**Background**

An integrator of test stands runs endurance tests on hoses, cable looms and sensor housings at its customers' sites. Every site mounts different samples, but all need the same motion. The integrator wants one bench-standing rig, a parallel mechanism driven by linear actuators, that moves an upright mounting frame along a line and tilts it about two axes. Some customers will remove the frame and push stiff samples directly with the driven slides.

**Goals**

- Straight travel of at least 130 mm, yaw of ±6° and pitch of ±13°, in any combination.
- Slide speed of at least 40 mm/s.
- Payload of 10 kg at the frame's middle.
- Thrust at each slide's output of 2 kN continuous and 4 kN for short peaks.
- The pose holds when power fails.
- A 200 N downward lean anywhere on the frame does no damage.

**Constraints**

- 20 rigs a year.
- In every pose the rig stays within 1.5 x 1.5 m of floor. It weighs at most 160 kg. The floor may be drilled for M10 anchors.
- The frame's middle stands 850 to 1,050 mm above the floor, for loading by hand.
- Samples sit on existing fixtures, which take M6 screws in 8 mm slots at 30 mm pitch, over at least 600 x 300 mm.
- The site's cabinet gives 60 V and 24 V DC and has a two-channel safety relay. The rig carries an emergency stop to ISO 13850. The integrator adds the guarding.
- Dry, clean test hall.
- Parts and assembly should cost no more than €12,000 a rig.
- The maker is a small machine builder with sheet work, welding, machining, printing and assembly. It buys castings, mouldings, extruded stock, gears, coatings and electronics from outside.

**Design reasoning**

**What the frame asks of its supports**

1. *Thrust sizes the drives, not payload.* The frame is estimated at 8.4 kg. With 10 kg on it, it weighs 180 N. Its middle lies 73 mm ahead of the pivot and 140 mm above it, so at 15.5° of pitch it needs 180 x (0.070 + 0.037) = 19 N m. That is about 70 N at a 280 mm lever. The brief's 2 and 4 kN govern.

2. *Roll is the hard passive load.* The frame's middle lies 310 mm to one side of the pivot, which gives 56 N m. A 200 N lean on the far corner, 660 mm out, brings it to 188 N m.

**Three motions from three equal strokes**

3. *Slide B carries a table, and slides A and C ride on it.* With all three on the base, the motors and their leads would stand still. But slide A would need 130 mm for travel plus 2 x 620 x sin 6° = 130 mm for yaw, 260 mm in all, and a plain translation would need three axes in step. Riding on the table, all three slides have the same 150 mm between limit switches. The price is moving cables.

4. *The pivot sits in a lower corner of the frame.* Link A pushes 620 mm along the lower edge and link C 280 mm above the pivot. Strokes of ±75 mm give asin(75/620) = 6.9° of yaw and asin(75/280) = 15.5° of pitch, one slide for each. A pivot in the middle of the lower edge, with links at both top corners, would balance the weight. Each slide would then need 32 + 63 = 95 mm each way.

5. *Slide A lies on its side.* Its bed hangs from the table's near edge, with the screw 800 mm above the floor, level with the pivot. Standing on the table, its link would be 285 mm higher and would have to follow every pitch.

**Links that push without twisting**

6. *Each link has two universal joints and a swivel.* Two universal joints alone also block twist, so two links would over-constrain the frame in combined tilts. Link C's outer joint turns up to about 21°, more than common rod ends allow; its yokes are expected to clear to 28°. The swivel is a pair of 17 x 35 x 10 angular contact bearings.

7. *A short universal joint carries weight and roll.* Two 6 mm spring pins on a 68 mm circle lock each flange: 188 / 0.068 = 2.8 kN a pin. At these flanges, roll does not depend on screw friction.

**One drive, built three times**

8. *A 25 x 5 ball screw.* 5 kN needs 5,000 x 0.005 / (2π x 0.9) = 4.4 N m. A belt on a 40 mm pulley would need 100 N m and a gearbox. The 86 mm closed-loop stepper holds 12 N m; its driver limits it to 2 N m running and 4.5 N m peak, half of the coupling's 9 N m. That gives 2.2 and 5 kN, and 600 rpm gives 50 mm/s. The cost aim settles on rolled screws and steppers instead of ground screws and geared servos.

9. *One end fixed, one floating.* A matched 7204 pair takes thrust. The 6004 at the front slides in its cap, 3 mm off the lip, so it stays free when the carriage strikes that cap.

10. *A long roller block under carriages A and C.* The link pushes 130 mm off the screw: 5 kN x 0.13 = 650 N m. An ordinary size 25 ball block bears about half of that. The roller block should bear 1,240 N m, to be confirmed with its supplier. The 130 mm lets the yoke pass 46 mm above the front support.

11. *The table runs on four ball blocks.* Its rails lie 490 mm apart. Rail seat and block make 84 + 36 = 120 mm, equal to screw B's axis height and carriage top, 75 + 45 mm.

**Making twenty a year**

12. *Aluminium milled from solid for brackets, beds and housings.* There are at most 60 of each a year, too few to repay patterns. Apart from the motor bracket, which has two ribs, brackets have a foot, a wall and one rib, open to the cutter from both sides. Each dowel is tight in one piece and has play in the others, so nothing is reamed at assembly.

13. *Slotted profile for bench and frame.* A welded bench would need a fixture and a large machining pass. On the frame, the slots are also the fixture interface.

14. *Steel for the link pieces.* All are turned from S355. Sleeve and spindle are welded to the bought yokes, and the collar is screwed on.

- Sawn: bench and frame profiles.
- Laser-cut, then routed and drilled: base plate, table.
- Milled: beams, side bed, risers, supports, housings, carriages, brackets, corner plates.
- Turned: covers, caps, spacers, swivel pieces.
- Laser-cut: end caps. Laser-cut and bent: controller tray and cover.
- Made by a board supplier: controller board.
- Bought: motors, drivers, screws, guides, bearings, universal joints, couplings, buffers, switches, emergency stop, gussets, feet.

**Leads that cross a moving table**

15. Leads that cross the stroke hang in loops, gripped at both ends by a clamp or a motor gland. Motor C's two leads have a clamp each on the base plate, in front of their driver; without these, only the plugs would hold them there. A small drag chain carries the table's earth. No lead reaches the frame. The emergency stop's two contacts go to the safety relay and bypass the controller.

**Assembly and service**

1. Build the bench with its slot nuts and screw on the base plate.
2. Fit the beams, the second set parallel by dial, then rails and blocks.
3. Build unit B, then fit the table with its pivot bracket.
4. Build unit C on the table. Hang the side bed with unit A.
5. Weld and assemble the links, and screw them to the push brackets from behind.
6. Build the frame, prop it, and join the short joint and both links.
7. Fit the electrics, anchor the feet, test the stop circuit and home slowly.

Motors come off without disturbing the screw bearings. Link swivels have grease nipples.

**Check against the brief**

- Travel, yaw, pitch: met singly, 150 mm, ±6.9°, ±15.5° against 130 mm, ±6°, ±13°. Any combination also needs the yokes' 28° confirmed, against the 21° of link C.
- Speed: 50 mm/s at 600 rpm, but not shown under thrust. 2.2 kN would take 2 x 63 = 126 W, and two phases at 60 V and the set 1 A take in at most 120 W. Winding and current limit have to be chosen anew from torque curves at 60 V.
- Payload 10 kg: met by calculation, about 70 N at link C against 2.2 kN.
- Thrust: 2.2 and 5 kN by calculation with one slide pushing; to be tested on the whole rig. When A and C push together, screw B holds their sum, so the pair is limited to 2.2 kN continuous and 5 kN at peak. That is 1.1 and 2.5 kN each, which misses the 2 and 4 kN at each slide's output. Must both give the brief's thrust at once? Then unit B needs 4 kN continuous and 8 kN at peak, 7.1 N m at its motor, and has to be worked out anew. Slide A at 5 kN, 515 mm beside screw B, turns the table on its guides with 2.6 kN m, about 9.5 kN sideways on each block; blocks, rail screws and beams have to be checked for it. At peak the front M6 screws under carriages A and C carry 5.8 kN each, so their tightening matters.
- Samples pushed directly: missed, for want of a footing; the last section says what it needs.
- Pose on power loss: 4 N m brakes against about 70 N of link force, 0.05 N m at the motor, or 3.6 N m if a sample pushes back with 5 kN; to be tested.
- 200 N lean: met by calculation at the pins, 2.8 kN against about 13 kN in single shear. The corner plate's slot screws hold roll by friction and have yet to be calculated; to be tested on the whole frame.
- Floor: met, about 1,350 x 1,340 mm over all poses.
- Mass: 127 to 140 kg by estimate, as modelled. At least 20 kg is left for the thrust bracket, changes to its base plate, a stronger unit B, filled bays and any stronger frame rails; to be checked once these are worked out, and weighed.
- Loading height: met, 940 mm with the frame upright.
- Fixture area: missed. The outer slots span 700 x 330 mm, but the slots come in pairs 30 mm apart, with open bays of 260 x 240 mm between the members. Do the buyer's fixtures reach across these? If not, slotted profile must fill the bays, and the frame's loads rise. Gussets sit in the bays' corners, so how the profile is divided and held has to be worked out together with those loads.
- Supply and relay: the voltages fit, 60 V and 24 V. Does the cabinet also give 8 A and 2 A, and hold the two contactors that the stop circuit needs? If not, they must be added. Emergency stop: to be tested.
- Test hall: met; the guide blocks have wipers, and clean air needs no bellows.
- Endurance: life not shown. The buyer has to name cycles and loads, for which screws, bearings, guides, joints and hanging leads are then calculated.
- Cost: not costed; parts and hours must be priced against the €12,000 before release. Three equal drives, rolled screws, steppers and stock profile serve it.

Trade-offs, and what they still need:

- If the frame is blocked at its middle, link A at 5 kN puts 5,000 x 310 / 2 = 775 N m into each rail if they share it equally, about 180 MPa. That is above the guaranteed yield of 170 MPa, so the frame does not bear it. This stays open: the driver's following-error alarm acts only once the thrust has built up. A lower thrust limit for slide A with the frame on, or stronger rails, must come before release.
- The frame comes within about 45 mm of the near guide rail, so guarding is essential.
- A person leaning with 800 N on the extended frame would lift the rear feet by an estimated 90 N each, so the anchors are required.
- The bench plate sags about 0.8 mm under 500 N at mid-span.
- The slim bench legs and their corner gussets are not meant to carry 5 kN to the floor. A sample that is pushed directly must be braced against the base plate.

**No footing yet for samples pushed directly**

The rig needs a thrust bracket bolted to the base plate in place of the frame. The plate ends 280 mm beside screw B and slide A pushes at 515 mm, so the bracket must reach 235 mm past its edge; bracket and plate have to be worked out for 5 kN at each slide's output and will add mass. The model that follows lacks the bracket and the changes to the base plate, and the rig is not released without them.

A stronger unit B and filled bays are not in it either. Release also waits for the buyer's answers on these, and for whichever of the two they call for.

design.py (build123d, millimetres) builds the pieces and their assembly, and ends with product, the parts list, where each made piece names the folder of its shop programs. Part 1 of 3:

FILE: design.py
"""Three-screw tilting platform. Screw B moves a table; slides A and C ride on it and yaw and pitch a frame through two cardan links."""

import math
from collections import defaultdict, namedtuple

from build123d import *


# Slotted profile, 30 series with slots of 8
CELL, CELL_R, PORT_D = 30, 2, 4.2
SLOT_W, SLOT_LIP, SLOT_INNER_W, SLOT_SIDE, SLOT_DEPTH = 8.2, 2.2, 16.5, 5.1, 9
GUSSET_L, GUSSET_W, GUSSET_T, GUSSET_HOLE = 30, 28, 4, 19
END_CAP_T = 3
PORT_TAP_DEPTH, SLOT_NUT_Z = 12, (-0.6, -7.4)
SLOT_NUT_ENDS, SLOT_BALL_X, SLOT_BALL_D = (-7, 14), 10, 4

# Bench
BENCH_Z, BASE_T = 740, 12
BASE_X, BASE_Y, BASE_R = (-220, 605), (-280, 770), 10  # the plate carries the toe of screw B's front riser
LEG_X, LEG_Y, LEG_L = (-188, 562), (-265, 745), 660
STRETCHER_Z, FOOT_STEM, ANCHOR_X, ANCHOR_HOLE_D = 200, 16, 45, 11
MIDDLE_RAIL_Y = 215  # under the far beam, clear of its dowels
TOP_RAIL_Z = BENCH_Z - BASE_T - CELL / 2
LEG_Z = TOP_RAIL_Z - CELL / 2 - LEG_L
CROSS_RAIL_L = LEG_X[1] - LEG_X[0] - CELL
SIDE_RAIL_L = LEG_Y[1] - LEG_Y[0] + CELL
STRETCHER_L = LEG_Y[1] - LEG_Y[0] - CELL

# Profile rail guides of size 25: the block's length over its plastic end caps, its steel body and flange, the height of the rail
Guide = namedtuple("Guide", "length steel flange rail_h")
TABLE_GUIDE = Guide(84, 58, 14, 22)  # HGW25C
SLIDE_GUIDE = Guide(115.5, 83.5, 11, 24)  # long roller block RA25GM: it bears 1240 N m of pitch, and a link gives 650 at peak thrust
RAIL_W, RAIL_PITCH, RAIL_SINK = 23, 60, 9
BLOCK_W, BLOCK_BODY_W, BLOCK_H, BLOCK_UNDER, BLOCK_CAP_H, BLOCK_NIPPLE_Z = 70, 47, 36, 5, 33.5, 29
BLOCK_HOLES = (45, 57)
BLOCK_END_HOLES, BLOCK_END_Z, BLOCK_END_GRIP = 36, 20, 10  # the screws of a block's end caps
GROOVE_W, GROOVE_DEPTH, GROOVE_R = 23.1, 2, 5.5  # the shoulder that sets each rail
LONG_RAIL_L, LONG_RAIL_SCREWS = 500, 8
SHORT_RAIL_L, SHORT_RAIL_SCREWS, SHORT_RAIL_X = 280, 4, -23

# Table and what carries it
BEAM_X, BEAM_Y, BEAM_W, BEAM_H = 10, 245, 50, 86
BEAM_ENDS = (-232, LONG_RAIL_L / 2)  # from the middle of the rail
BLOCK_SPAN = 135
PLATE_T = 20
TABLE_W, TABLE_L, TABLE_R = 250, 660, 10
BED_L, BED_W = 510, 110
WINDOW_L, WINDOW_W, WINDOW_X, WINDOW_Y = 85, 20, 60, 32
TABLE_Z = BENCH_Z + BEAM_H - GROOVE_DEPTH + BLOCK_H + PLATE_T
UNIT_B_X, UNIT_C_Y, SIDE_BED_Y, SIDE_BED_DROP = 35, 110, -310, 60

# Screw unit, x from the middle of its bed
UNIT_W, RISER_H = 86, 32
HALF = UNIT_W / 2
AXIS_H = RISER_H + HALF
STROKE, LEAD = 150, 5  # the stroke counts from limit switch to limit switch
OVERRUN = 2  # from a limit switch to its buffer; the drive stops in 0.3
TRAVEL = STROKE / 2 + OVERRUN
SUPPORT_X, HOUSING_X, MOTOR_X = -167, 120, 255
FRONT_RISER_L, REAR_RISER_L = 83, MOTOR_X - HOUSING_X
HOUSING_L = 45
WALL_T, FOOT_T, RIB_T, ROOT_R, RIB_R = 16, 12, 10, 6.5, 4
MOTOR_FOOT_L, MOTOR_RIB_L, MOTOR_RIB_H, MOTOR_RIB_INSET, MOTOR_BAY_R = 88, 77, 72, 5, 8.5
CARRIAGE_L, CARRIAGE_X = 80, -75
BLOCK_X = 48  # from the carriage's front to the middle of its block
CARRIAGE_TOP = TABLE_Z - PLATE_T - BENCH_Z - AXIS_H
CARRIAGE_BOTTOM = BLOCK_H - GROOVE_DEPTH - AXIS_H
SHOULDER_H = 5  # the block's ground datum edge lies on this shoulder, which centres and squares the nut to the rail
SHOULDER_Y, SHOULDER_Z = BLOCK_W / 2, CARRIAGE_BOTTOM - SHOULDER_H
LEAD_IN, PILOT_PLAY = 0.5, 0.04

# Ball screw SFU2505 with DIN 69051 nut
SCREW_D, JOURNAL_D, NECK_D, SHAFT_D, SHAFT_FLAT = 25, 20, 17, 14, 6.5
NUT_D, NUT_L, NUT_FLANGE_D, NUT_FLANGE_T, NUT_FLATS, NUT_PCD = 40, 51, 62, 10, 48, 51
NUT_FLOAT = 0.3  # all round, so that the nut is centred on its screw before it is tightened
FIXED_BEARING = (20, 47, 14)  # 7204
FRONT_BEARING = (20, 42, 12)  # 6004
COVER_D, COVER_T, COVER_SPIGOT, COVER_BORE, COVER_RELIEF_D, COVER_PCD = 80, 12, 9, 29, 39, 64  # the outer cover stands 1 off the housing and clamps the rings
TOMMY_D, TOMMY_DEPTH = 2.5, 4
CAP_D, CAP_SPIGOT_D, CAP_SPIGOT, CAP_LIP = 84, 50, 5, 2
CAP_FLOAT = 3  # the lip stays off the front bearing when the carriage runs into the cap and the bed springs
SPACER_D, SPACER_BORE, SPACER_L = 28, 20.1, 22
SCREW_LOCKNUT = (20, 32, 10)
COUPLING_X, COUPLING_D, COUPLING_L, COUPLING_HUB_L, SET_SCREW_Z = 205, 32, 40, 14, 10
FIXED_X = HOUSING_X + COVER_SPIGOT
SPACER_X = FIXED_X + 2 * FIXED_BEARING[2]
LOCKNUT_X = SPACER_X + SPACER_L
FRONT_X = SUPPORT_X + COVER_T - CAP_LIP - CAP_FLOAT
CIRCLIP_X = FRONT_X - FRONT_BEARING[2]
RING_T, RING_GROOVE_W = 1.2, 1.3  # DIN 471 and DIN 472
# A drive that runs on at full speed and peak thrust squeezes the front buffer by 2 of its 3 free mm, the rear one by 6.5 of 10
FRONT_BUFFER, REAR_BUFFER, BUFFER_Y, BUFFER_HOLES, BUFFER_PLATE_T = (40, 60, 15), (16, 36), 33, 18, 3
FRONT_BUFFER_SEAT = FRONT_BUFFER[2] - (CARRIAGE_X - TRAVEL - SUPPORT_X - COVER_T)
REAR_BUFFER_L = HOUSING_X - COVER_T - CARRIAGE_X - CARRIAGE_L - TRAVEL
SENSOR_W, SENSOR_H, SENSOR_L, SENSOR_HOLES, SENSOR_REACH, SENSOR_GAP, SENSOR_TRIM = 18, 10, 31, 11, 25, 1.5, 1

# Stepper motor, NEMA 34 face
MOTOR_PILOT_D, MOTOR_HOLES, MOTOR_FLANGE_T, MOTOR_NOTCH = 73, 69.6, 10, 14
MOTOR_SHAFT_L, SPIDER_BORE = MOTOR_X - COUPLING_X - COUPLING_L + COUPLING_HUB_L, 10  # the shaft ends with its hub, short of the spider
MOTOR_FRONT_L, MOTOR_STACK_L, MOTOR_REAR_L, MOTOR_COVER_L = 18, 123, 15, 42
MOTOR_L = MOTOR_FRONT_L + MOTOR_STACK_L + MOTOR_REAR_L
ROTOR_D, MOTOR_BEARING, TIE_SQUARE, BRAKE_L = 50, (15, 35, 10), 50, 24
GLAND_X, GLAND_H, OUTLET_SIZE, MOTOR_CABLE_D = 22, 6, (20, 13), 5

# Gusseted brackets: foot length, height of the axis, length and height of the rib
Knee = namedtuple("Knee", "foot axis rib_l rib_h")
FRONT_SUPPORT = Knee(78, HALF, 72, 43)
PUSH_BRACKET = Knee(CARRIAGE_L, 85, 76, 108)
PIVOT_BRACKET = Knee(165, SIDE_BED_DROP, 148, 75)

# Universal joints with cross kit 27 x 75
CUP_D, CUP_L, CUP_SPAN, CUP_GRIP, TRUNNION_D, CROSS_SPAN = 27, 16, 75, 0.04, 16, 66
RING_GROOVE_D = 28.4  # DIN 472
EAR_D, EAR_SPAN, EAR_GAP, EAR_R = 38, 82, 50, 2
ARM_W, ARM_SPAN, ARM_GAP, ARM_BACK, ARM_THROAT, ARM_R = 34, 79, 58, 47.5, 33, 7.5
YOKE_L, FLANGE_D, FLANGE_T, FLANGE_PCD, FLANGE_PILOT_D, FLANGE_PILOT_L = 46, 80, 9, 68, 42, 2
FLANGE_HUB_D = 57
PIN_D, PIN_L, PIN_WALL, PIN_GRIP = 6, 16, 1.2, 0.04  # ISO 8752; two in each flange of the short joint hold the frame in roll
LINK_L = 234
TUBE_HUB, SPINDLE_HUB = (50, 66), (42, 60)  # diameter, and length from the cross
HUB_RINGS, HUB_RING_D = (56, 62), 1.6
SOCKET_D, SOCKET_DEPTH = 26, 8
SLEEVE_D, SLEEVE_BAND_D, SLEEVE_BAND_L, SLEEVE_BORE, SLEEVE_END = 47, 50, 6, 31, 148
COLLAR_D, COLLAR_L, COLLAR_LIP, COLLAR_BORE, COLLAR_THREAD, COLLAR_PITCH = 54, 19, 6, 24, 45, 1.5
SEAL_D, SEAL_L, SEAL_Z, SEAL_GRIP = 30, 4, 1.5, 0.3
THREAD_L, THREAD_RELIEF_L, SLEEVE_RELIEF_D, COLLAR_RELIEF_D = 11, 3, 42.6, 45.4
SLEEVE_VENT_D, SLEEVE_ROOM_L = 20, 40
FLUTE_D, FLUTE_PCD, FLUTES = 8, 59, 6
SPINDLE_D, SPINDLE_SHOULDER_D = 38, 22
SWIVEL_BEARING, SWIVEL_LOCKNUT, SWIVEL_PROUD = (17, 35, 10), (17, 28, 8), 1  # 7003; grease from the nipple passes them and lifts the seal's lip
SWIVEL_S = SLEEVE_END + SWIVEL_PROUD
SLEEVE_L = SLEEVE_END - TUBE_HUB[1]
SPINDLE_L = LINK_L - SPINDLE_HUB[1] - SWIVEL_S
SPINDLE_SHANK_L = 2 * SWIVEL_BEARING[2] + SWIVEL_LOCKNUT[2] + 2
SPINDLE_RELIEF_D, SPINDLE_RELIEF_L, SPINDLE_RELIEF_Z = 15.4, 2, -2 * SWIVEL_BEARING[2] - 0.5
SLEEVE_SHOULDER = SLEEVE_L - THREAD_L - THREAD_RELIEF_L
SLEEVE_SEAT_Z = SLEEVE_L + SWIVEL_PROUD - 2 * SWIVEL_BEARING[2]
NIPPLE_S, NIPPLE_SEAT = 122, SLEEVE_D / 2 - 1

# Moving frame
FRAME_L, FRAME_H, JOINT_INSET = 700, 360, 40
SPAN_A, SPAN_C = FRAME_L - 2 * JOINT_INSET, FRAME_H - 2 * JOINT_INSET
UPRIGHT_L = FRAME_H - 4 * CELL
CORNER_T, CORNER_LEG, CORNER_WEB, CORNER_SCREWS = 12, 120, 85, (87, 109)
PIVOT_X = CARRIAGE_X - LINK_L
YAW = 6.8
SLIDE_A = -SPAN_A * math.sin(math.radians(YAW))

# Controller and wiring
BOX_AT, BOX_W, BOX_D, BOX_H = (-5, -25), 155, 140, 42
SHEET_T, BEND_R, BOX_EAR, BOX_EAR_W, BOX_PLAY = 2, 2, 16, 110, 0.4
TRAY_W, TRAY_H = BOX_W - 2 * (SHEET_T + BOX_PLAY), BOX_H - SHEET_T - BOX_PLAY
OPENING_W, OPENING_H, OPENING_Z, OPENING_R = 136, 13, 15, 1
BOX_HOLE_D, BOX_CORNER_R = 5, 2
BOARD_W, BOARD_D, BOARD_T, BOARD_Y, STANDOFF_D, STANDOFF_L = 146, 100, 1.6, -17.5, 4.2, 8
TERMINALS, TERMINAL_PITCH, TERMINAL_W, TERMINAL_OUT = 8, 17, 15.4, 11  # Phoenix MC 1,5/4, 3.5 pitch; all in one row
RELAY_AT, RELAY_W, RELAY_H, RELAY_HOLES = (-67, -166), 34, 15, 26
JUNCTION_AT, JUNCTION_SIZE, JUNCTION_HOLES = (465, -125), (160, 70, 30), 136
DRIVERS_AT, DRIVER_PITCH, DRIVER_SIZE, DRIVER_EAR, DRIVER_FOOT_T, DRIVER_PLUG_PITCH = (302, 595), 94, (90, 130, 36), 10, 3, 18
CHAIN_AT, CHAIN_D, CHAIN_Z, CHAIN_RUN, CHAIN_FOOT_T = (-100, 185), 16, 10, 74, 3
BOX_EARTH, CHAIN_EARTH, LUG_L, LUG_T, LUG_BARREL_D = (490, -215), (-20, CHAIN_AT[1]), 16, 0.8, 5
CLIP_D, CLIP_T, CLIP_REACH, BUSH_WALL, BUSH_GRIP = 10, 1, 11, 2, 0.3
LOOM_D, RAIL_CLAMP_T, RAIL_CLAMPS = 6, 4, (345, 375, 495)  # strain reliefs
TABLE_LOOMS = {"signals": (112, -140, 90), "supply": (112, -185, 90), "host": (112, -247, 90)}  # where each loom is clamped, and the clamp's angle
BASE_LOOMS = {"signals": (586, -70, 0), "supply": (325, -125, 90), "host": (280, -158, 90)}
STOP_AT, STOP_D, STOP_H, STOP_CAP_H, STOP_BUSH = (-5, -237), 17, 22, 7, (8, 13)
STOP_PANEL_T, STOP_BODY, STOP_LUG_L, STOP_PLUNGER_D, STOP_NUT_T = 4, (12, 10), 4, 4, 3
STATION_Z, STATION_W, STATION_H, STATION_HOLES, STATION_LUG_T, MUSHROOM_D = 630, 72, 55, 92, 4, 40  # emergency stop
PLUG_AT, PLUG_SIZE, SOCKET_SIZE, PLUG_GRIP = ((10, -18), (8, 18)), (28, 24, 44), (20, 16, 8), 0.06
LEAD_PLUG, LEAD_SOCKET, LEAD_PITCH = (14, 10, 14), (10, 6, 6), 17

# ISO 261 pitch, ISO 273 clearance hole, ISO 4762 head and key, counterbore
Metric = namedtuple("Metric", "pitch clear head key counterbore")
M = {3: Metric(0.5, 3.4, 5.5, 2.5, 6.5), 4: Metric(0.7, 4.5, 7, 3, 8), 5: Metric(0.8, 5.5, 8.5, 4, 10), 6: Metric(1, 6.6, 10, 5, 11), 8: Metric(1.25, 9, 13, 6, 14)}
COUNTERSINK_D, DOWEL_D, DOWEL_DEPTH, DRILL_POINT = 13.4, 6, 10, 0.3
DOWEL_SLIP, DOWEL_POSITION = 6.1, 0.04  # a dowel is tight in one piece; its play in the others takes up the position of both holes
PLATE_SLIP, PLATE_POSITION, BED_POSITION = 6.2, 0.12, 0.06  # the long plates hold a position less closely, and give more play

# A pattern of like holes: each starts at one of the points, on a face that looks along "face"
Holes = namedtuple("Holes", "kind size face points depth through sink", defaults=(True, 0))
WAYS = {"+X": (1, 0, 0), "-X": (-1, 0, 0), "+Y": (0, 1, 0), "-Y": (0, -1, 0), "+Z": (0, 0, 1), "-Z": (0, 0, -1)}


def pairs(*spots):
    return [(x, side * y) for x, y in spots for side in (-1, 1)]


def grid(length, width, x=0, y=0):
    return [(x + i * length / 2, y + k * width / 2) for i in (-1, 1) for k in (-1, 1)]


def ring(pcd, angles=(45, 135, 225, 315)):
    return [(pcd / 2 * math.cos(math.radians(a)), pcd / 2 * math.sin(math.radians(a))) for a in angles]


def row(count, pitch, x=0):
    return [(x + (k - (count - 1) / 2) * pitch, 0) for k in range(count)]


def level(spots, z, x=0, y=0):
    return [(x + u, y + v, z) for u, v in spots]


def upright(spots, x, z):
    return [(x, u, z + v) for u, v in spots]


# Hole patterns. Supports, risers and motor brackets count x from their upright face
CENTRE = [(0, 0)]
SUPPORT_SCREWS, SUPPORT_DOWELS = pairs((64, 20)), pairs((42, 30))
MOTOR_FOOT_SCREWS, MOTOR_FOOT_DOWELS = pairs((28, 20), (52, 20)), pairs((66, 21))
HOUSING_SCREWS, HOUSING_DOWELS = pairs((HOUSING_L / 2, 32)), pairs((HOUSING_L / 2, 14))
CARRIAGE_SCREWS = pairs((32, 17), (47, 33), (68, 17))
CARRIAGE_DOWELS = pairs((70, 34))
PIVOT_SCREWS, PIVOT_DOWELS = pairs((88, 26), (145, 26)), pairs((118, 30))
CAP_SCREWS = ring(COVER_PCD, (30, 150, 210, 330))
NUT_SCREWS = ring(NUT_PCD, (45, 90, 135, 225, 270, 315))
BEAM_SCREWS, BEAM_DOWELS = row(4, 2 * RAIL_PITCH), row(2, 4 * RAIL_PITCH)
SIDE_BED_SCREWS, SIDE_BED_DOWELS = row(4, 60), row(2, 226)
SHORT_RAIL_HOLES = [(-SHORT_RAIL_SCREWS * RAIL_PITCH / 2, 0), *row(SHORT_RAIL_SCREWS, RAIL_PITCH)]
LONG_RAIL_HOLES = row(LONG_RAIL_SCREWS, RAIL_PITCH)
FLANGE_SCREWS, FLANGE_PINS = ring(FLANGE_PCD), row(2, FLANGE_PCD)
BUFFER_SCREWS = pairs((0, BUFFER_HOLES / 2))
BLOCK_SPOTS = grid(BLOCK_SPAN, 2 * BEAM_Y)
TABLE_SCREWS = [spot for block in BLOCK_SPOTS for spot in grid(*BLOCK_HOLES, *block)]
BASE_SCREWS = [(x, y) for x in LEG_X for y in (-170, 110, 380, 650)]
CABLE_HOLE_D, CABLE_HOLES = 16, [(-22, -150), (52, 196)]  # for the limit switch leads
TABLE_CLIPS = [(CABLE_HOLES[hole][0] + CLIP_REACH, y) for hole, y in ((0, -179), (1, -60), (1, 150))]
BED_CLIP, CHAIN_SCREWS = (CLIP_REACH, 26), pairs((22, 6))
BOX_SCREWS = grid(BOX_W + BOX_EAR + 2, 90)
DRIVER_SPOTS = [(x, DRIVERS_AT[1]) for x, _ in row(3, DRIVER_PITCH, DRIVERS_AT[0])]  # A, B, C
DRIVER_SCREWS = grid(DRIVER_SIZE[0] - DRIVER_EAR, DRIVER_SIZE[1] + DRIVER_EAR)
MOTOR_C_CLAMPS = [(416, 450), (442, 450)]  # strain reliefs in front of driver C
BOARD_SCREWS = [(x, -30) for x, _ in row(4, 44)] + [(x, 43) for x, _ in row(2, 132)]
CORNER_SPOTS = [(a - JOINT_INSET, b - JOINT_INSET)[::way] for way in (1, -1) for a in CORNER_SCREWS for b in (CELL / 2, 1.5 * CELL)]
SLIDE_SENSORS = row(2, STROKE + SLIDE_GUIDE.steel, CARRIAGE_X + BLOCK_X)  # each switch sees the end of a block's steel body
SLIDE_SENSOR_Y = BLOCK_BODY_W / 2 + SENSOR_GAP + SENSOR_REACH
TABLE_SENSORS = row(2, STROKE + TABLE_GUIDE.steel + BLOCK_SPAN, -BEAM_X)
TABLE_SENSOR_Z = BEAM_H - GROOVE_DEPTH + BLOCK_H - TABLE_GUIDE.flange - SENSOR_GAP - SENSOR_REACH
SINK_M5, SINK_M6, SINK_M8, SINK_FOOT, SINK_RISER, SINK_BEAM = 6, 7, 8.5, 5.5, 10, 17


def sensor_screws(sensors):
    return [spot for x, _ in sensors for spot in row(2, SENSOR_HOLES, x)]


def clamp_screws(looms):
    return [(x + u, y + v) for x, y, angle in looms.values() for u, v in ring(2 * CLIP_REACH, [angle])]


def unit_holes(x, y, thick):
    """What a plate needs to carry a screw unit."""
    back = lambda spots, face: [(x + face - u, y + v, 0) for u, v in spots]
    return [
        Holes("tap", 8, "+Z", back(SUPPORT_SCREWS, SUPPORT_X), thick),
        Holes("tap", 6, "+Z", back(MOTOR_FOOT_SCREWS, MOTOR_X), thick),
        Holes("ream", PLATE_SLIP, "+Z", back(SUPPORT_DOWELS, SUPPORT_X) + back(MOTOR_FOOT_DOWELS, MOTOR_X), thick),
    ]


def guide_holes(y, side):
    """What a plate needs to carry a short rail and its two limit sensors."""
    return [
        Holes("tap", 6, "+Z", level(SHORT_RAIL_HOLES, -GROOVE_DEPTH, SHORT_RAIL_X, y), PLATE_T - GROOVE_DEPTH),
        Holes("tap", 3, "+Z", level(sensor_screws(SLIDE_SENSORS), 0, y=y + side * SLIDE_SENSOR_Y), 7, False),
    ]


def block_holes(guide):
    """What a block's steel body needs to carry its end caps."""
    return [Holes("tap", 3, face, upright(row(2, BLOCK_END_HOLES), WAYS[face][0] * guide.steel / 2, BLOCK_END_Z), 8, False) for face in ("-X", "+X")]


def block_end_holes(guide):
    thick = (guide.length - guide.steel) / 2
    return [
        Holes("tap", 6, "+X", upright(CENTRE, guide.length / 2, BLOCK_NIPPLE_Z), 7),
        Holes("clear", 3, "+X", upright(row(2, BLOCK_END_HOLES), guide.length / 2, BLOCK_END_Z), thick, sink=thick - BLOCK_END_GRIP),
    ]


def flange_holes(axis):
    """The seat of a flange yoke on a bracket; its screws come from behind."""
    return [
        Holes("bore", FLANGE_PILOT_D, "-X", upright(CENTRE, 0, axis), FLANGE_PILOT_L + 1, False),
        Holes("clear", 6, "-X", upright(FLANGE_SCREWS, 0, axis), WALL_T),
    ]


BASE_HOLES = [
    *unit_holes(UNIT_B_X, 0, BASE_T),
    Holes("tap", 8, "+Z", [p for y in (-BEAM_Y, BEAM_Y) for p in level(BEAM_SCREWS, 0, BEAM_X, y)], BASE_T),
    Holes("ream", PLATE_SLIP, "+Z", [p for y in (-BEAM_Y, BEAM_Y) for p in level(BEAM_DOWELS, 0, BEAM_X, y)], BASE_T),
    Holes("tap", 4, "+Z", level(row(2, JUNCTION_HOLES), 0, *JUNCTION_AT) + [p for spot in DRIVER_SPOTS for p in level(DRIVER_SCREWS, 0, *spot)], BASE_T),
    Holes("tap", 4, "+Z", level(CHAIN_SCREWS, 0, *CHAIN_AT) + level([BOX_EARTH, CHAIN_EARTH], 0), BASE_T),
    Holes("tap", 6, "+Z", level(MOTOR_C_CLAMPS, 0), BASE_T),
    Holes("tap", 3, "+Z", level(clamp_screws(BASE_LOOMS), 0), 7, False),
    Holes("countersink", 6, "+Z", level(BASE_SCREWS, 0), BASE_T),
]
BEAM_HOLES = [
    Holes("tap", 6, "+Z", level(LONG_RAIL_HOLES, BEAM_H - GROOVE_DEPTH), 14, False),
    Holes("clear", 8, "+Z", level(BEAM_SCREWS, BEAM_H - GROOVE_DEPTH), BEAM_H - GROOVE_DEPTH, sink=SINK_BEAM - GROOVE_DEPTH),
    Holes("ream", DOWEL_D, "-Z", level(BEAM_DOWELS, 0), DOWEL_DEPTH + 1, False),
    Holes("tap", 3, "+Y", level(sensor_screws(TABLE_SENSORS), TABLE_SENSOR_Z, y=BEAM_W / 2), 7, False),
]
TABLE_HOLES = [
    *unit_holes(0, UNIT_C_Y, PLATE_T),
    *guide_holes(UNIT_C_Y, 1),
    Holes("clear", 8, "+Z", level(TABLE_SCREWS, 0) + level(SIDE_BED_SCREWS, 0, y=SIDE_BED_Y + PLATE_T / 2), PLATE_T),
    Holes("clear", 8, "+Z", level(CARRIAGE_SCREWS, 0, UNIT_B_X + CARRIAGE_X), PLATE_T, sink=SINK_M8),
    Holes("tap", 8, "+Z", level(PIVOT_SCREWS, 0, PIVOT_X, UNIT_C_Y), PLATE_T),
    Holes("clear", STOP_BUSH[0], "-Z", level([STOP_AT], -PLATE_T), PLATE_T, sink=PLATE_T - STOP_PANEL_T),
    Holes("ream", PLATE_SLIP, "+Z", level(PIVOT_DOWELS, 0, PIVOT_X, UNIT_C_Y) + level(SIDE_BED_DOWELS, 0, y=SIDE_BED_Y + PLATE_T / 2), PLATE_T),
    Holes("flat", CABLE_HOLE_D, "+Z", level(CABLE_HOLES, 0), PLATE_T),
    Holes("tap", 4, "+Z", level(BOX_SCREWS, 0, *BOX_AT), 10, False),
    Holes("tap", 3, "+Z", level(row(2, RELAY_HOLES), 0, *RELAY_AT) + level(clamp_screws(TABLE_LOOMS), 0), 7, False),
    Holes("tap", 4, "-Z", level(CHAIN_SCREWS, -PLATE_T, *CHAIN_AT) + level([CHAIN_EARTH], -PLATE_T), 11, False),
    Holes("tap", 3, "-Z", level(TABLE_CLIPS, -PLATE_T), 7, False),
]
SIDE_BED_HOLES = [
    *unit_holes(0, 0, PLATE_T),
    *guide_holes(0, -1),
    Holes("tap", 3, "-Z", level([BED_CLIP], -PLATE_T), 7, False),
    Holes("tap", 8, "+Y", level(SIDE_BED_SCREWS, -PLATE_T / 2, y=SIDE_BED_DROP), SIDE_BED_DROP - WINDOW_Y - WINDOW_W / 2 + 1),
    Holes("ream", DOWEL_D, "+Y", level(SIDE_BED_DOWELS, -PLATE_T / 2, y=SIDE_BED_DROP), DOWEL_DEPTH + 1, False),
]
FRONT_RISER_HOLES = [
    Holes("clear", 8, "-Z", level(SUPPORT_SCREWS, 0), RISER_H),
    Holes("ream", DOWEL_D, "-Z", level(SUPPORT_DOWELS, 0), RISER_H),
]
REAR_RISER_HOLES = [
    Holes("clear", 6, "-Z", level(MOTOR_FOOT_SCREWS, 0), RISER_H),
    Holes("clear", 8, "-Z", level(HOUSING_SCREWS, 0, REAR_RISER_L - HOUSING_L), RISER_H, sink=SINK_RISER),
    Holes("ream", DOWEL_D, "-Z", level(MOTOR_FOOT_DOWELS, 0) + level(HOUSING_DOWELS, 0, REAR_RISER_L - HOUSING_L), RISER_H),
]
SUPPORT_HOLES = [
    Holes("clear", 8, "-Z", level(SUPPORT_SCREWS, 0), FOOT_T),
    Holes("ream", DOWEL_SLIP, "-Z", level(SUPPORT_DOWELS, 0), FOOT_T),
    Holes("bore", CAP_SPIGOT_D, "-X", upright(CENTRE, 0, HALF), CAP_SPIGOT + CAP_FLOAT + 3, False),
    Holes("clear", 5, "-X", upright(CAP_SCREWS, 0, HALF), WALL_T),
    Holes("flat", M[5].counterbore, "+X", upright(CAP_SCREWS, WALL_T, HALF), SINK_M5 + 2, False),
]
PUSH_HOLES = [
    Holes("clear", 8, "-Z", level(CARRIAGE_SCREWS, 0), FOOT_T),
    Holes("ream", DOWEL_D, "-Z", level(CARRIAGE_DOWELS, 0), FOOT_T),
    *flange_holes(PUSH_BRACKET.axis),
    Holes("flat", M[6].counterbore, "+X", upright(FLANGE_SCREWS, WALL_T, PUSH_BRACKET.axis), SINK_M6, False),
]
PIVOT_HOLES = [
    Holes("clear", 8, "-Z", level(PIVOT_SCREWS, 0), FOOT_T),
    Holes("ream", DOWEL_D, "-Z", level(PIVOT_DOWELS, 0), FOOT_T),
    *flange_holes(PIVOT_BRACKET.axis),
    Holes("ream", PIN_D, "-X", upright(FLANGE_PINS, 0, PIVOT_BRACKET.axis), WALL_T),
]
HOUSING_HOLES = [
    Holes("bore", FIXED_BEARING[1], "-X", upright(CENTRE, 0, HALF), HOUSING_L),
    Holes("tap", 5, "-X", upright(ring(COVER_PCD), 0, HALF), 12, False),
    Holes("tap", 5, "+X", upright(ring(COVER_PCD), HOUSING_L, HALF), 12, False),
    Holes("tap", 8, "-Z", level(HOUSING_SCREWS, 0), 16, False),
    Holes("ream", DOWEL_SLIP, "-Z", level(HOUSING_DOWELS, 0), DOWEL_DEPTH + 1, False),
]
MOTOR_BRACKET_HOLES = [
    Holes("bore", MOTOR_PILOT_D, "-X", upright(CENTRE, 0, HALF), 3, False),
    Holes("pocket", COUPLING_D + 4, "-X", upright(CENTRE, 0, HALF), WALL_T),
    Holes("tap", 6, "-X", upright(row(2, MOTOR_HOLES), 0, HALF + MOTOR_HOLES / 2), WALL_T),
    Holes("tap", 6, "-X", upright(row(2, MOTOR_HOLES), 0, HALF - MOTOR_HOLES / 2), 12, False),
    Holes("clear", 6, "-Z", level(MOTOR_FOOT_SCREWS, 0), FOOT_T),
    Holes("ream", DOWEL_SLIP, "-Z", level(MOTOR_FOOT_DOWELS, 0), FOOT_T),
    Holes("flat", M[6].counterbore, "+Z", level(MOTOR_FOOT_SCREWS, FOOT_T), SINK_FOOT, False),
]
CARRIAGE_HOLES = [
    Holes("bore", NUT_D + 2 * NUT_FLOAT, "+X", upright(CENTRE, CARRIAGE_L, 0), NUT_L - NUT_FLANGE_T + 2, False),
    Holes("pocket", SCREW_D + 3, "-X", upright(CENTRE, 0, 0), CARRIAGE_L / 2),
    Holes("pocket", FRONT_BUFFER[1], "-X", upright(CENTRE, 0, 0), FRONT_BUFFER_SEAT, False),
    Holes("tap", 6, "+X", upright(NUT_SCREWS, CARRIAGE_L, 0), 12, False),
    Holes("tap", 8, "+Z", level(CARRIAGE_SCREWS, CARRIAGE_TOP), 16, False),
    Holes("ream", DOWEL_SLIP, "+Z", level(CARRIAGE_DOWELS, CARRIAGE_TOP), DOWEL_DEPTH + 1, False),
    Holes("tap", 6, "-Z", level(grid(*BLOCK_HOLES, BLOCK_X), CARRIAGE_BOTTOM), 16, False),
]
CORNER_HOLES = [
    Holes("bore", FLANGE_PILOT_D, "+Z", level(CENTRE, 0), FLANGE_PILOT_L + 1, False),
    Holes("clear", 6, "+Z", level(FLANGE_SCREWS, 0), CORNER_T),
    Holes("flat", M[6].counterbore, "-Z", level(FLANGE_SCREWS, -CORNER_T), SINK_M6, False),
    Holes("ream", PIN_D, "+Z", level(FLANGE_PINS, 0), CORNER_T),
    Holes("clear", 6, "+Z", level(CORNER_SPOTS, 0), CORNER_T, sink=SINK_M6),
]
CAP_HOLES = [Holes("tap", 5, "-Z", level(CAP_SCREWS, 0), COVER_T)]
COVER_HOLES = [Holes("clear", 5, "-Z", level(ring(COVER_PCD), 0), COVER_T, sink=SINK_M5), Holes("tap", 4, "-Z", level(BUFFER_SCREWS, 0, BUFFER_Y), COVER_T)]
TOMMY_HOLES = [Holes("drill", TOMMY_D, face, level([spot], COVER_T / 2), TOMMY_DEPTH, False) for face, spot in zip(("-X", "+X", "-Y", "+Y"), row(2, COVER_D) + pairs((0, COVER_D / 2)))]
SLEEVE_HOLES = [
    Holes("flat", 10, "+X", [(SLEEVE_D / 2, 0, NIPPLE_S - TUBE_HUB[1])], SLEEVE_D / 2 - NIPPLE_SEAT, False),
    Holes("tap", 6, "+X", [(NIPPLE_SEAT, 0, NIPPLE_S - TUBE_HUB[1])], NIPPLE_SEAT - SLEEVE_BORE / 2 + 1),
]
LEG_HOLES = [Holes("tap", 8, "-Z", level(CENTRE, 0), FOOT_STEM + 4, False)]
FLANGE_HOLES = [Holes("tap", 6, "-Z", level(FLANGE_SCREWS, -YOKE_L), FLANGE_T), Holes("ream", PIN_D, "-Z", level(pairs((0, FLANGE_PCD / 2)), -YOKE_L), FLANGE_T)]


# Outlines, anticlockwise: (x, y) or (x, y, corner radius)
def oblong(x0, x1, y0, y1, r=0):
    return [(x0, y0, r), (x1, y0, r), (x1, y1, r), (x0, y1, r)]


def arch(axis):
    """A wall with a round top about its axis."""
    return [(-HALF, 0), (HALF, 0), (HALF, axis + HALF, HALF), (-HALF, axis + HALF, HALF)]


def knee_side(foot, height, rib_l, rib_h):
    """Foot, rib and wall of a bracket, seen from the side."""
    return [(0, 0), (foot, 0), (foot, FOOT_T), (rib_l, FOOT_T, ROOT_R), (WALL_T, rib_h, ROOT_R), (WALL_T, height), (0, height)]


def knee_recess(foot, height, past=20):
    """The room beside a bracket's rib."""
    return [(WALL_T, FOOT_T, ROOT_R), (foot + past, FOOT_T), (foot + past, height + past), (WALL_T, height + past)]


def rail_groove(y):
    half = SHORT_RAIL_L / 2 + GROOVE_R + 1
    return oblong(SHORT_RAIL_X - half, SHORT_RAIL_X + half, y - GROOVE_W / 2, y + GROOVE_W / 2, GROOVE_R)


BASE_OUTLINE = oblong(*BASE_X, *BASE_Y, BASE_R)
BEAM_OUTLINE = oblong(*BEAM_ENDS, -BEAM_W / 2, BEAM_W / 2)
TABLE_SIDE = [(TABLE_W / 2, -TABLE_L / 2, 2), (TABLE_W / 2, UNIT_C_Y - BED_W / 2, TABLE_R), (BED_L / 2, UNIT_C_Y - BED_W / 2, 2),
              (BED_L / 2, UNIT_C_Y + BED_W / 2, 2), (TABLE_W / 2, UNIT_C_Y + BED_W / 2, TABLE_R), (TABLE_W / 2, TABLE_L / 2, 2)]
TABLE_OUTLINE = TABLE_SIDE + [(-x, y, r) for x, y, r in reversed(TABLE_SIDE)]
BED_SIDE = [(BED_L / 2, -BED_W / 2, 0), (BED_L / 2, BED_W / 2, 0), (TABLE_W / 2 + 5, BED_W / 2, TABLE_R), (TABLE_W / 2 - 3, SIDE_BED_DROP, 0)]
SIDE_BED_OUTLINE = BED_SIDE + [(-x, y, r) for x, y, r in reversed(BED_SIDE)]
WINDOWS = [oblong(x - WINDOW_L / 2, x + WINDOW_L / 2, WINDOW_Y - WINDOW_W / 2, WINDOW_Y + WINDOW_W / 2, WINDOW_W / 2) for x in (-WINDOW_X, WINDOW_X)]
CORNER_OUTLINE = [(x - JOINT_INSET, y - JOINT_INSET, r) for x, y, r in (
    (0, 0, 1), (CORNER_LEG, 0, 1), (CORNER_LEG, 2 * CELL, 1), (CORNER_WEB, 2 * CELL, 10), (2 * CELL, CORNER_WEB, 10), (2 * CELL, CORNER_LEG, 1), (0, CORNER_LEG, 1))]
CARRIAGE_OUTLINE = [(-HALF, CARRIAGE_BOTTOM), (SHOULDER_Y, CARRIAGE_BOTTOM), (SHOULDER_Y, SHOULDER_Z + LEAD_IN), (SHOULDER_Y + LEAD_IN, SHOULDER_Z),
                    (HALF, SHOULDER_Z), (HALF, CARRIAGE_TOP), (-HALF, CARRIAGE_TOP)]
MOTOR_BAY_Y = HALF - MOTOR_RIB_INSET - RIB_T
MOTOR_BAY = oblong(WALL_T, MOTOR_FOOT_L + 20, -MOTOR_BAY_Y, MOTOR_BAY_Y, MOTOR_BAY_R)
MOTOR_FOOT_END = [(MOTOR_FOOT_L, -HALF, 0), (MOTOR_FOOT_L, -MOTOR_BAY_Y, 0), (MOTOR_FOOT_L - 13, -MOTOR_BAY_Y, ROOT_R)]  # straddles the outer bearing cover
MOTOR_FOOT = [(0, -HALF, 0), *MOTOR_FOOT_END, *[(x, -y, r) for x, y, r in reversed(MOTOR_FOOT_END)], (0, HALF, 0)]
END_CAP_OUTLINE = oblong(0.2 - CELL / 2, CELL / 2 - 0.2, 0.2 - CELL / 2, CELL / 2 - 0.2, CELL_R)


# Half sections of the turned pieces: (radius, z)
def rim(d):
    return [(d / 2 - LEAD_IN, 0), (d / 2, LEAD_IN), (d / 2, COVER_T)]


def pilot(bore, root, tip):
    """A spigot for that bore, from its shoulder to its lead-in."""
    r = (bore - PILOT_PLAY) / 2
    return [(r, root), (r, tip - math.copysign(LEAD_IN, tip - root)), (r - LEAD_IN, tip)]


def seat_bore(d, mouth, floor):
    return [(d / 2 + LEAD_IN, mouth), (d / 2, mouth - LEAD_IN), (d / 2, floor)]


def collar_inside(d):
    return [(d / 2, COLLAR_L), (d / 2, COLLAR_LIP), *seat_bore(SEAL_D, COLLAR_LIP, SEAL_Z), (COLLAR_BORE / 2, SEAL_Z), (COLLAR_BORE / 2, 0)]


COVER_RIM, COVER_PILOT = rim(COVER_D), pilot(FIXED_BEARING[1], COVER_T, COVER_T + COVER_SPIGOT)
COVER_INSIDE = seat_bore(COVER_RELIEF_D, COVER_T + COVER_SPIGOT, COVER_T) + [(COVER_BORE / 2, COVER_T), (COVER_BORE / 2, 0)]
CAP_RIM, CAP_PILOT = rim(CAP_D), pilot(CAP_SPIGOT_D, COVER_T, COVER_T + CAP_SPIGOT)
CAP_INSIDE = seat_bore(FRONT_BEARING[1], COVER_T + CAP_SPIGOT, CAP_LIP) + [(COVER_BORE / 2, CAP_LIP), (COVER_BORE / 2, 0)]
SLEEVE_SPIGOT = pilot(SOCKET_D, 0, -SOCKET_DEPTH)[::-1] + [(SLEEVE_BAND_D / 2 - 1, 0), (SLEEVE_BAND_D / 2, 1)]
SLEEVE_OUTSIDE = [(SLEEVE_BAND_D / 2, SLEEVE_BAND_L), (SLEEVE_D / 2, SLEEVE_BAND_L + (SLEEVE_BAND_D - SLEEVE_D) / 2), (SLEEVE_D / 2, SLEEVE_SHOULDER),
                  (COLLAR_THREAD / 2, SLEEVE_SHOULDER), (COLLAR_THREAD / 2, SLEEVE_L - 1), (COLLAR_THREAD / 2 - 1, SLEEVE_L)]
SLEEVE_INSIDE = seat_bore(SWIVEL_BEARING[1], SLEEVE_L, SLEEVE_SEAT_Z) + [
    (SLEEVE_BORE / 2, SLEEVE_SEAT_Z), (SLEEVE_BORE / 2, SLEEVE_L - SLEEVE_ROOM_L), (SLEEVE_VENT_D / 2, SLEEVE_L - SLEEVE_ROOM_L)]
SPINDLE_SHANK = [(SWIVEL_BEARING[0] / 2 - 1, -SPINDLE_SHANK_L), (SWIVEL_BEARING[0] / 2, 1 - SPINDLE_SHANK_L), (SWIVEL_BEARING[0] / 2, 0), (SPINDLE_SHOULDER_D / 2 - LEAD_IN, 0),
                 (SPINDLE_SHOULDER_D / 2, 1), (SPINDLE_SHOULDER_D / 2, COLLAR_LIP + 1), (SPINDLE_D / 2, COLLAR_LIP + 1), (SPINDLE_D / 2, SPINDLE_L)]
SPINDLE_SPIGOT = pilot(SOCKET_D, SPINDLE_L, SPINDLE_L + SOCKET_DEPTH)
COLLAR_NOSE = [(COLLAR_D / 2 - 2, 0), (COLLAR_D / 2, 2)]
COLLAR_OUTSIDE = [(COLLAR_D / 2, COLLAR_L - 1), (COLLAR_D / 2 - 1, COLLAR_L)]


def profile_section(cells):
    """Outline, voids and screw ports of a slotted profile one cell wide in x and one or two in y."""
    floor = SLOT_INNER_W / 2 - (SLOT_DEPTH - SLOT_SIDE)
    flank = [(SLOT_W / 2, 0), (SLOT_W / 2, SLOT_LIP), (SLOT_INNER_W / 2, SLOT_LIP), (SLOT_INNER_W / 2, SLOT_SIDE), (floor, SLOT_DEPTH)]
    slot = [(-s, depth) for s, depth in flank] + flank[::-1]
    corners = []
    for (c, s), count, reach in zip(((1, 0), (0, 1), (-1, 0), (0, -1)), (1, cells) * 2, (cells, 1) * 2):
        side = [(middle + u, depth - reach * CELL / 2, 0) for middle, _ in row(count, CELL) for u, depth in slot]
        corners += [(c * u - s * v, s * u + c * v, r) for u, v, r in side + [(count * CELL / 2, -reach * CELL / 2, CELL_R)]]
    quarter = [(CELL / 2 - SLOT_LIP, SLOT_SIDE - 0.5), (SLOT_INNER_W / 2 + 0.5, SLOT_SIDE - 0.5), (floor, SLOT_DEPTH)]
    half = quarter + [(-x, y) for x, y in reversed(quarter)]
    return corners, [half + [(-x, -y) for x, y in half]] * (cells - 1), [(0, y) for y, _ in row(cells, CELL)]


def rounded(corners):
    """For each corner of an outline: where its arc starts and ends, and its radius, which is negative where the outline turns right."""
    for before, (x, y, *r), after in zip(corners[-1:] + corners[:-1], corners, corners[1:] + corners[:1]):
        a, b = math.atan2(y - before[1], x - before[0]), math.atan2(after[1] - y, after[0] - x)
        turn, r = math.remainder(b - a, math.tau), r[0] if r else 0
        cut = r * math.tan(abs(turn) / 2)
        yield (x - cut * math.cos(a), y - cut * math.sin(a)), (x + cut * math.cos(b), y + cut * math.sin(b)), math.copysign(r, turn)


# Features
ON_BASE, HANGING = (Align.CENTER, Align.CENTER, Align.MIN), (Align.CENTER, Align.CENTER, Align.MAX)


def sketch(corners, plane=Plane.XY):
    arcs = list(rounded(corners))
    with BuildSketch(plane) as drawn:
        with BuildLine():
            for (start, end, r), (following, _, _) in zip(arcs, arcs[1:] + arcs[:1]):
                if r:
                    RadiusArc(start, end, -r)
                if math.dist(end, following) > 1e-6:
                    Line(end, following)
        make_face()
    return drawn.sketch


def half_section(corners):
    """(radius, z) corners, to revolve about Z."""
    return sketch(corners, Plane.YZ)


def drill(patterns):
    for kind, size, face, points, depth, through, sink in patterns:
        with Locations(*[Plane(point, z_dir=WAYS[face]).location for point in points]):
            if kind == "countersink":
                CounterSinkHole(M[size].clear / 2, COUNTERSINK_D / 2, depth, 90)
            elif sink:
                CounterBoreHole(M[size].clear / 2, M[size].counterbore / 2, sink, depth)
            else:
                Hole((M[size].clear if kind == "clear" else size) / 2, depth)
            if kind == "bore":
                Cone(size / 2, size / 2 + LEAD_IN, LEAD_IN, align=HANGING, mode=Mode.SUBTRACT)
            if kind in ("drill", "tap", "ream") and not through:
                d, deep = (size, depth) if kind == "drill" else pilot_hole(kind, size, depth)
                Hole(d / 2, deep)
                with Locations((0, 0, -deep)):
                    Cone(0, d / 2, DRILL_POINT * d, align=HANGING, mode=Mode.SUBTRACT)


def pilot_hole(kind, size, depth):
    """Diameter and depth of the drilled hole under a blind thread or dowel seat."""
    return (round(size - M[size].pitch + 0.01, 1), depth + 3 * M[size].pitch) if kind == "tap" else (size - 0.2, depth + 2)


# Slotted profiles
def port_holes(cells, length):
    return [Holes("tap", 5, face, level(profile_section(cells)[2], z), PORT_TAP_DEPTH) for face, z in (("-Z", 0), ("+Z", length))]


def slotted_profile(cells, length, holes=()):
    corners, voids, ports = profile_section(cells)
    with BuildPart() as profile:
        with BuildSketch():
            add(sketch(corners))
            for void in voids:
                Polygon(*void, align=None, mode=Mode.SUBTRACT)
            with Locations(*ports):
                Circle(PORT_D / 2, mode=Mode.SUBTRACT)
        extrude(amount=length)
        drill(holes)
    return profile.part


def make_frame_rail():
    return slotted_profile(2, FRAME_L, port_holes(2, FRAME_L))


def make_frame_upright():
    return slotted_profile(2, UPRIGHT_L)


def make_bench_leg():
    return slotted_profile(1, LEG_L, LEG_HOLES)


def make_bench_side_rail():
    return slotted_profile(1, SIDE_RAIL_L, port_holes(1, SIDE_RAIL_L))


def make_bench_cross_rail():
    return slotted_profile(1, CROSS_RAIL_L)


def make_bench_stretcher():
    return slotted_profile(1, STRETCHER_L)


def make_end_cap():
    with BuildPart() as cap:
        extrude(sketch(END_CAP_OUTLINE), END_CAP_T)
        Hole(M[5].clear / 2)
    return cap.part


# Plates and beams
def make_base_plate():
    with BuildPart() as plate:
        extrude(sketch(BASE_OUTLINE), -BASE_T)
        drill(BASE_HOLES)
    return plate.part


def make_rail_beam():
    with BuildPart() as beam:
        extrude(sketch(BEAM_OUTLINE), BEAM_H)
        with Locations((0, 0, BEAM_H)):
            Box(LONG_RAIL_L, GROOVE_W, GROOVE_DEPTH, align=HANGING, mode=Mode.SUBTRACT)
        drill(BEAM_HOLES)
    return beam.part


def make_table():
    with BuildPart() as table:
        extrude(sketch(TABLE_OUTLINE), -PLATE_T)
        extrude(sketch(rail_groove(UNIT_C_Y)), -GROOVE_DEPTH, mode=Mode.SUBTRACT)
        drill(TABLE_HOLES)
    return table.part


def make_side_bed():
    with BuildPart() as bed:
        extrude(sketch(SIDE_BED_OUTLINE), -PLATE_T)
        for window in WINDOWS:
            extrude(sketch(window), -PLATE_T, mode=Mode.SUBTRACT)
        extrude(sketch(rail_groove(0)), -GROOVE_DEPTH, mode=Mode.SUBTRACT)
        drill(SIDE_BED_HOLES)
    return bed.part


def make_corner_plate():
    with BuildPart() as plate:
        extrude(sketch(CORNER_OUTLINE), -CORNER_T)
        drill(CORNER_HOLES)
    return plate.part


# Screw unit
def riser(length, holes):
    with BuildPart() as block:
        extrude(sketch(oblong(0, length, -HALF, HALF)), RISER_H)
        drill(holes)
    return block.part


def make_front_riser():
    return riser(FRONT_RISER_L, FRONT_RISER_HOLES)


def make_rear_riser():
    return riser(REAR_RISER_L, REAR_RISER_HOLES)


def rib_recess(foot, height, floor):
    """What is milled away on both sides of a bracket, with the blend along the rib."""
    with BuildPart() as recess:
        extrude(sketch(knee_recess(foot, height), Plane.XZ.offset(floor)), HALF)
        fillet(recess.faces().sort_by(Axis.Y)[-1].edges(), RIB_R)
        mirror(about=Plane.XZ)
    return recess.part


def knee_bracket(knee, holes):
    height = knee.axis + HALF
    with BuildPart() as bracket:
        extrude(sketch(knee_side(knee.foot, height + 1, knee.rib_l, knee.rib_h), Plane.XZ), HALF + 1, both=True)
        extrude(sketch(arch(knee.axis), Plane.YZ), knee.foot, mode=Mode.INTERSECT)
        add(rib_recess(knee.foot, height, RIB_T / 2), mode=Mode.SUBTRACT)
        drill(holes)
    return bracket.part


def make_front_support():
    return knee_bracket(FRONT_SUPPORT, SUPPORT_HOLES)


def make_push_bracket():
    return knee_bracket(PUSH_BRACKET, PUSH_HOLES)


def make_pivot_bracket():
    return knee_bracket(PIVOT_BRACKET, PIVOT_HOLES)


def make_motor_bracket():
    with BuildPart() as bracket:
        extrude(sketch(knee_side(MOTOR_FOOT_L, UNIT_W, MOTOR_RIB_L, MOTOR_RIB_H), Plane.XZ), HALF, both=True)
        extrude(sketch(MOTOR_FOOT), UNIT_W, mode=Mode.INTERSECT)
        add(rib_recess(MOTOR_FOOT_L, UNIT_W, HALF - MOTOR_RIB_INSET), mode=Mode.SUBTRACT)
        extrude(sketch(MOTOR_BAY, Plane.XY.offset(FOOT_T)), UNIT_W, mode=Mode.SUBTRACT)
        drill(MOTOR_BRACKET_HOLES)
    return bracket.part


def make_bearing_housing():
    with BuildPart() as housing:
        extrude(sketch(arch(HALF), Plane.YZ), HOUSING_L)
        drill(HOUSING_HOLES)
        mouth = housing.faces().sort_by(Axis.X)[-1].edges().filter_by(GeomType.CIRCLE)
        chamfer([edge for edge in mouth if math.isclose(edge.radius, FIXED_BEARING[1] / 2)], LEAD_IN)
    return housing.part


def make_carriage():
    with BuildPart() as carriage:
        extrude(sketch(CARRIAGE_OUTLINE, Plane.YZ), CARRIAGE_L)
        drill(CARRIAGE_HOLES)
    return carriage.part


def make_bearing_cover():
    with BuildPart() as cover:
        revolve(half_section(COVER_RIM + COVER_PILOT + COVER_INSIDE), Axis.Z)
        drill(COVER_HOLES + TOMMY_HOLES)
    return cover.part


def make_front_cap():
    with BuildPart() as cap:
        revolve(half_section(CAP_RIM + CAP_PILOT + CAP_INSIDE), Axis.Z)
        drill(CAP_HOLES)
    return cap.part

def make_screw_spacer():
    with BuildPart() as spacer:
        Cylinder(SPACER_D / 2, SPACER_L, align=ON_BASE)
        Hole(SPACER_BORE / 2)
        chamfer(spacer.edges().filter_by(GeomType.CIRCLE), LEAD_IN)
    return spacer.part


# Swivel of a cardan link
def make_link_sleeve():
    with BuildPart() as sleeve:
        revolve(half_section(SLEEVE_SPIGOT + SLEEVE_OUTSIDE + SLEEVE_INSIDE + [(SLEEVE_VENT_D / 2, -SOCKET_DEPTH)]), Axis.Z)
        revolve(half_section(oblong(SLEEVE_RELIEF_D / 2, SLEEVE_D, SLEEVE_SHOULDER, SLEEVE_SHOULDER + THREAD_RELIEF_L)), Axis.Z, mode=Mode.SUBTRACT)
        drill(SLEEVE_HOLES)
    return sleeve.part


def make_link_spindle():
    with BuildPart() as spindle:
        revolve(half_section([(0, -SPINDLE_SHANK_L), *SPINDLE_SHANK, *SPINDLE_SPIGOT, (0, SPINDLE_L + SOCKET_DEPTH)]), Axis.Z)
        revolve(half_section(oblong(SPINDLE_RELIEF_D / 2, SPINDLE_D, SPINDLE_RELIEF_Z, SPINDLE_RELIEF_Z + SPINDLE_RELIEF_L)), Axis.Z, mode=Mode.SUBTRACT)
    return spindle.part


def make_link_collar():
    with BuildPart() as collar:
        revolve(half_section(COLLAR_NOSE + COLLAR_OUTSIDE + collar_inside(COLLAR_THREAD)), Axis.Z)
        revolve(half_section(oblong(0, COLLAR_RELIEF_D / 2, COLLAR_LIP, COLLAR_LIP + THREAD_RELIEF_L)), Axis.Z, mode=Mode.SUBTRACT)
        with PolarLocations(FLUTE_PCD / 2, FLUTES):
            Hole(FLUTE_D / 2)
    return collar.part


# Controller
def make_controller_tray():
    y, t, r = BOX_D / 2, SHEET_T, BEND_R
    with BuildPart() as tray:
        extrude(sketch([(-y, TRAY_H), (-y, 0, r + t), (y, 0, r + t), (y, TRAY_H), (y - t, TRAY_H), (y - t, t, r), (t - y, t, r), (t - y, TRAY_H)], Plane.YZ), TRAY_W / 2, both=True)
        fillet(tray.edges().filter_by(Axis.Y).group_by(Axis.Z)[-1], BOX_CORNER_R)
        with BuildSketch():
            RectangleRounded(BOX_W + 2 * BOX_EAR, BOX_EAR_W, BOX_CORNER_R)
        extrude(amount=t)
        with BuildSketch(Plane.XZ.offset(y)):
            with Locations((0, OPENING_Z)):
                RectangleRounded(OPENING_W, OPENING_H, OPENING_R)
        extrude(amount=-t, mode=Mode.SUBTRACT)
        with Locations(*BOX_SCREWS):
            Hole(M[4].clear / 2)
        with Locations(*level(BOARD_SCREWS, 0, y=BOARD_Y)):
            Hole(STANDOFF_D / 2)
    return tray.part


def make_controller_cover():
    x, t, r = BOX_W / 2, SHEET_T, BEND_R
    side = [(x - t, BOX_H - t, r), (x - t, t, r + t), (x + BOX_EAR, t, 0), (x + BOX_EAR, 2 * t, 0), (x, 2 * t, r), (x, BOX_H, r + t)]
    with BuildPart() as cover:
        extrude(sketch(side + [(-u, v, w) for u, v, w in reversed(side)], Plane.XZ), BOX_D / 2, both=True)
        tips = cover.edges().filter_by(Axis.Z).group_by(Axis.X)
        fillet(tips[0] + tips[-1], BOX_CORNER_R)
        with Locations(*BOX_SCREWS):
            Hole(BOX_HOLE_D / 2)
    return cover.part


def make_controller_board():
    with BuildPart() as board:
        Box(BOARD_W, BOARD_D, BOARD_T, align=ON_BASE)
        with Locations(*BOARD_SCREWS):
            Hole(3.2 / 2)
    return board.part


# Bought: fasteners
def key_socket(key, top, depth):
    with BuildSketch(Plane.XY.offset(top)) as hexagon:
        RegularPolygon(key / 2, 6, major_radius=False)
    extrude(hexagon.sketch, -depth, mode=Mode.SUBTRACT)


def screw_tip(d, length):
    c = min(0.6, 0.12 * d)
    return [(0, -length), (d / 2 - c, -length), (d / 2, c - length)]


def make_cap_screw(d, length):
    r = M[d].head / 2
    with BuildPart() as screw:
        revolve(half_section([*screw_tip(d, length), (d / 2, 0), (r, 0), (r, 0.9 * d), (r - 0.09 * d, d), (0, d)]), Axis.Z)
        key_socket(M[d].key, d, 0.55 * d)
    return screw.part


def make_button_screw():
    with BuildPart() as screw:
        revolve(half_section([*screw_tip(5, 12), (2.5, 0), (4.75, 0), (4.75, 0.4), (3.2, 2.75, 2.5), (0, 2.75)]), Axis.Z)
        key_socket(3, 2.75, 2)
    return screw.part


def make_countersunk_screw():
    with BuildPart() as screw:
        revolve(half_section([*screw_tip(6, 20), (3, 3 - COUNTERSINK_D / 2), (COUNTERSINK_D / 2, 0), (0, 0)]), Axis.Z)
        key_socket(4, 0, 2.6)
    return screw.part


def make_set_screw():
    with BuildPart() as screw:
        revolve(half_section([*screw_tip(5, 8), (2.5, 0), (0, 0)]), Axis.Z)
        key_socket(2.5, 0, 3)
    return screw.part


def make_dowel(length):
    with BuildPart() as pin:
        Cylinder(DOWEL_D / 2, length, align=ON_BASE)
        chamfer(pin.edges().filter_by(GeomType.CIRCLE), 0.6)
    return pin.part


def make_spring_pin():
    with BuildPart() as pin:
        Cylinder((PIN_D + PIN_GRIP) / 2, PIN_L, align=ON_BASE)
        chamfer(pin.edges().filter_by(GeomType.CIRCLE), 0.6)
        Hole(PIN_D / 2 - PIN_WALL)
        Box(PIN_D, 0.6, PIN_L, align=(Align.MIN, Align.CENTER, Align.MIN), mode=Mode.SUBTRACT)
    return pin.part


def make_bush(bore, outside, length):
    with BuildPart() as bush:
        Cylinder(outside / 2, length, align=ON_BASE)
        Hole(bore / 2)
    return bush.part


def make_locknut(bore, outside, length):
    with BuildPart() as nut:
        revolve(half_section([(bore / 2, 0), (outside / 2 - 3, 0), (outside / 2, 1.5), (outside / 2, length), (bore / 2, length)]), Axis.Z)
        with PolarLocations(outside / 2, 4):
            Box(4, 4, length, align=ON_BASE, mode=Mode.SUBTRACT)
    return nut.part


def make_snap_ring(bore, outside):
    with BuildPart() as clip:
        with BuildSketch():
            Circle(outside / 2)
            Circle(bore / 2, mode=Mode.SUBTRACT)
            Rectangle(outside, 4, align=(Align.MIN, Align.CENTER), mode=Mode.SUBTRACT)
        extrude(amount=RING_T)
    return clip.part


def make_slot_nut():
    """Its sprung ball presses on the slot's floor, so it stays where it is put."""
    side = [(5.2, SLOT_NUT_Z[1]), (7.7, -5), (7.7, -SLOT_LIP), (3.9, -SLOT_LIP), (3.9, SLOT_NUT_Z[0])]
    with BuildPart() as nut:
        extrude(sketch(side + [(-y, z) for y, z in reversed(side)], Plane.YZ.offset(SLOT_NUT_ENDS[0])), SLOT_NUT_ENDS[1] - SLOT_NUT_ENDS[0])
        Hole(3)
        with Locations((SLOT_BALL_X, 0, SLOT_BALL_D / 2 - SLOT_DEPTH)):
            Sphere(SLOT_BALL_D / 2)
    return nut.part


def make_gusset():
    with BuildPart() as gusset:
        extrude(sketch([(0, 0), (GUSSET_L, 0), (GUSSET_L, GUSSET_T), (GUSSET_T, GUSSET_L), (0, GUSSET_L)], Plane.XZ), GUSSET_W / 2, both=True)
        extrude(sketch(oblong(GUSSET_T, 2 * GUSSET_L, GUSSET_T, 2 * GUSSET_L, 2), Plane.XZ), GUSSET_W / 2 - 3, both=True, mode=Mode.SUBTRACT)
        drill([Holes("clear", 6, "-Z", [(GUSSET_HOLE, 0, 0)], GUSSET_T), Holes("clear", 6, "-X", [(0, 0, GUSSET_HOLE)], GUSSET_T)])
    return gusset.part


def make_levelling_foot():
    with BuildPart() as foot:
        revolve(half_section([(0, -LEG_Z), (25, -LEG_Z), (25, 6 - LEG_Z), (8, 16 - LEG_Z), (4, 16 - LEG_Z), (4, FOOT_STEM), (0, FOOT_STEM)]), Axis.Z)
        with BuildSketch():
            RegularPolygon(6.5, 6, major_radius=False)
        extrude(amount=-6.5)
        with BuildSketch(Plane.XY.offset(-LEG_Z)):
            SlotCenterPoint((ANCHOR_X / 2, 0), (ANCHOR_X, 0), CELL)
            with Locations((ANCHOR_X, 0)):
                Circle(ANCHOR_HOLE_D / 2, mode=Mode.SUBTRACT)
        extrude(amount=5)
    return foot.part
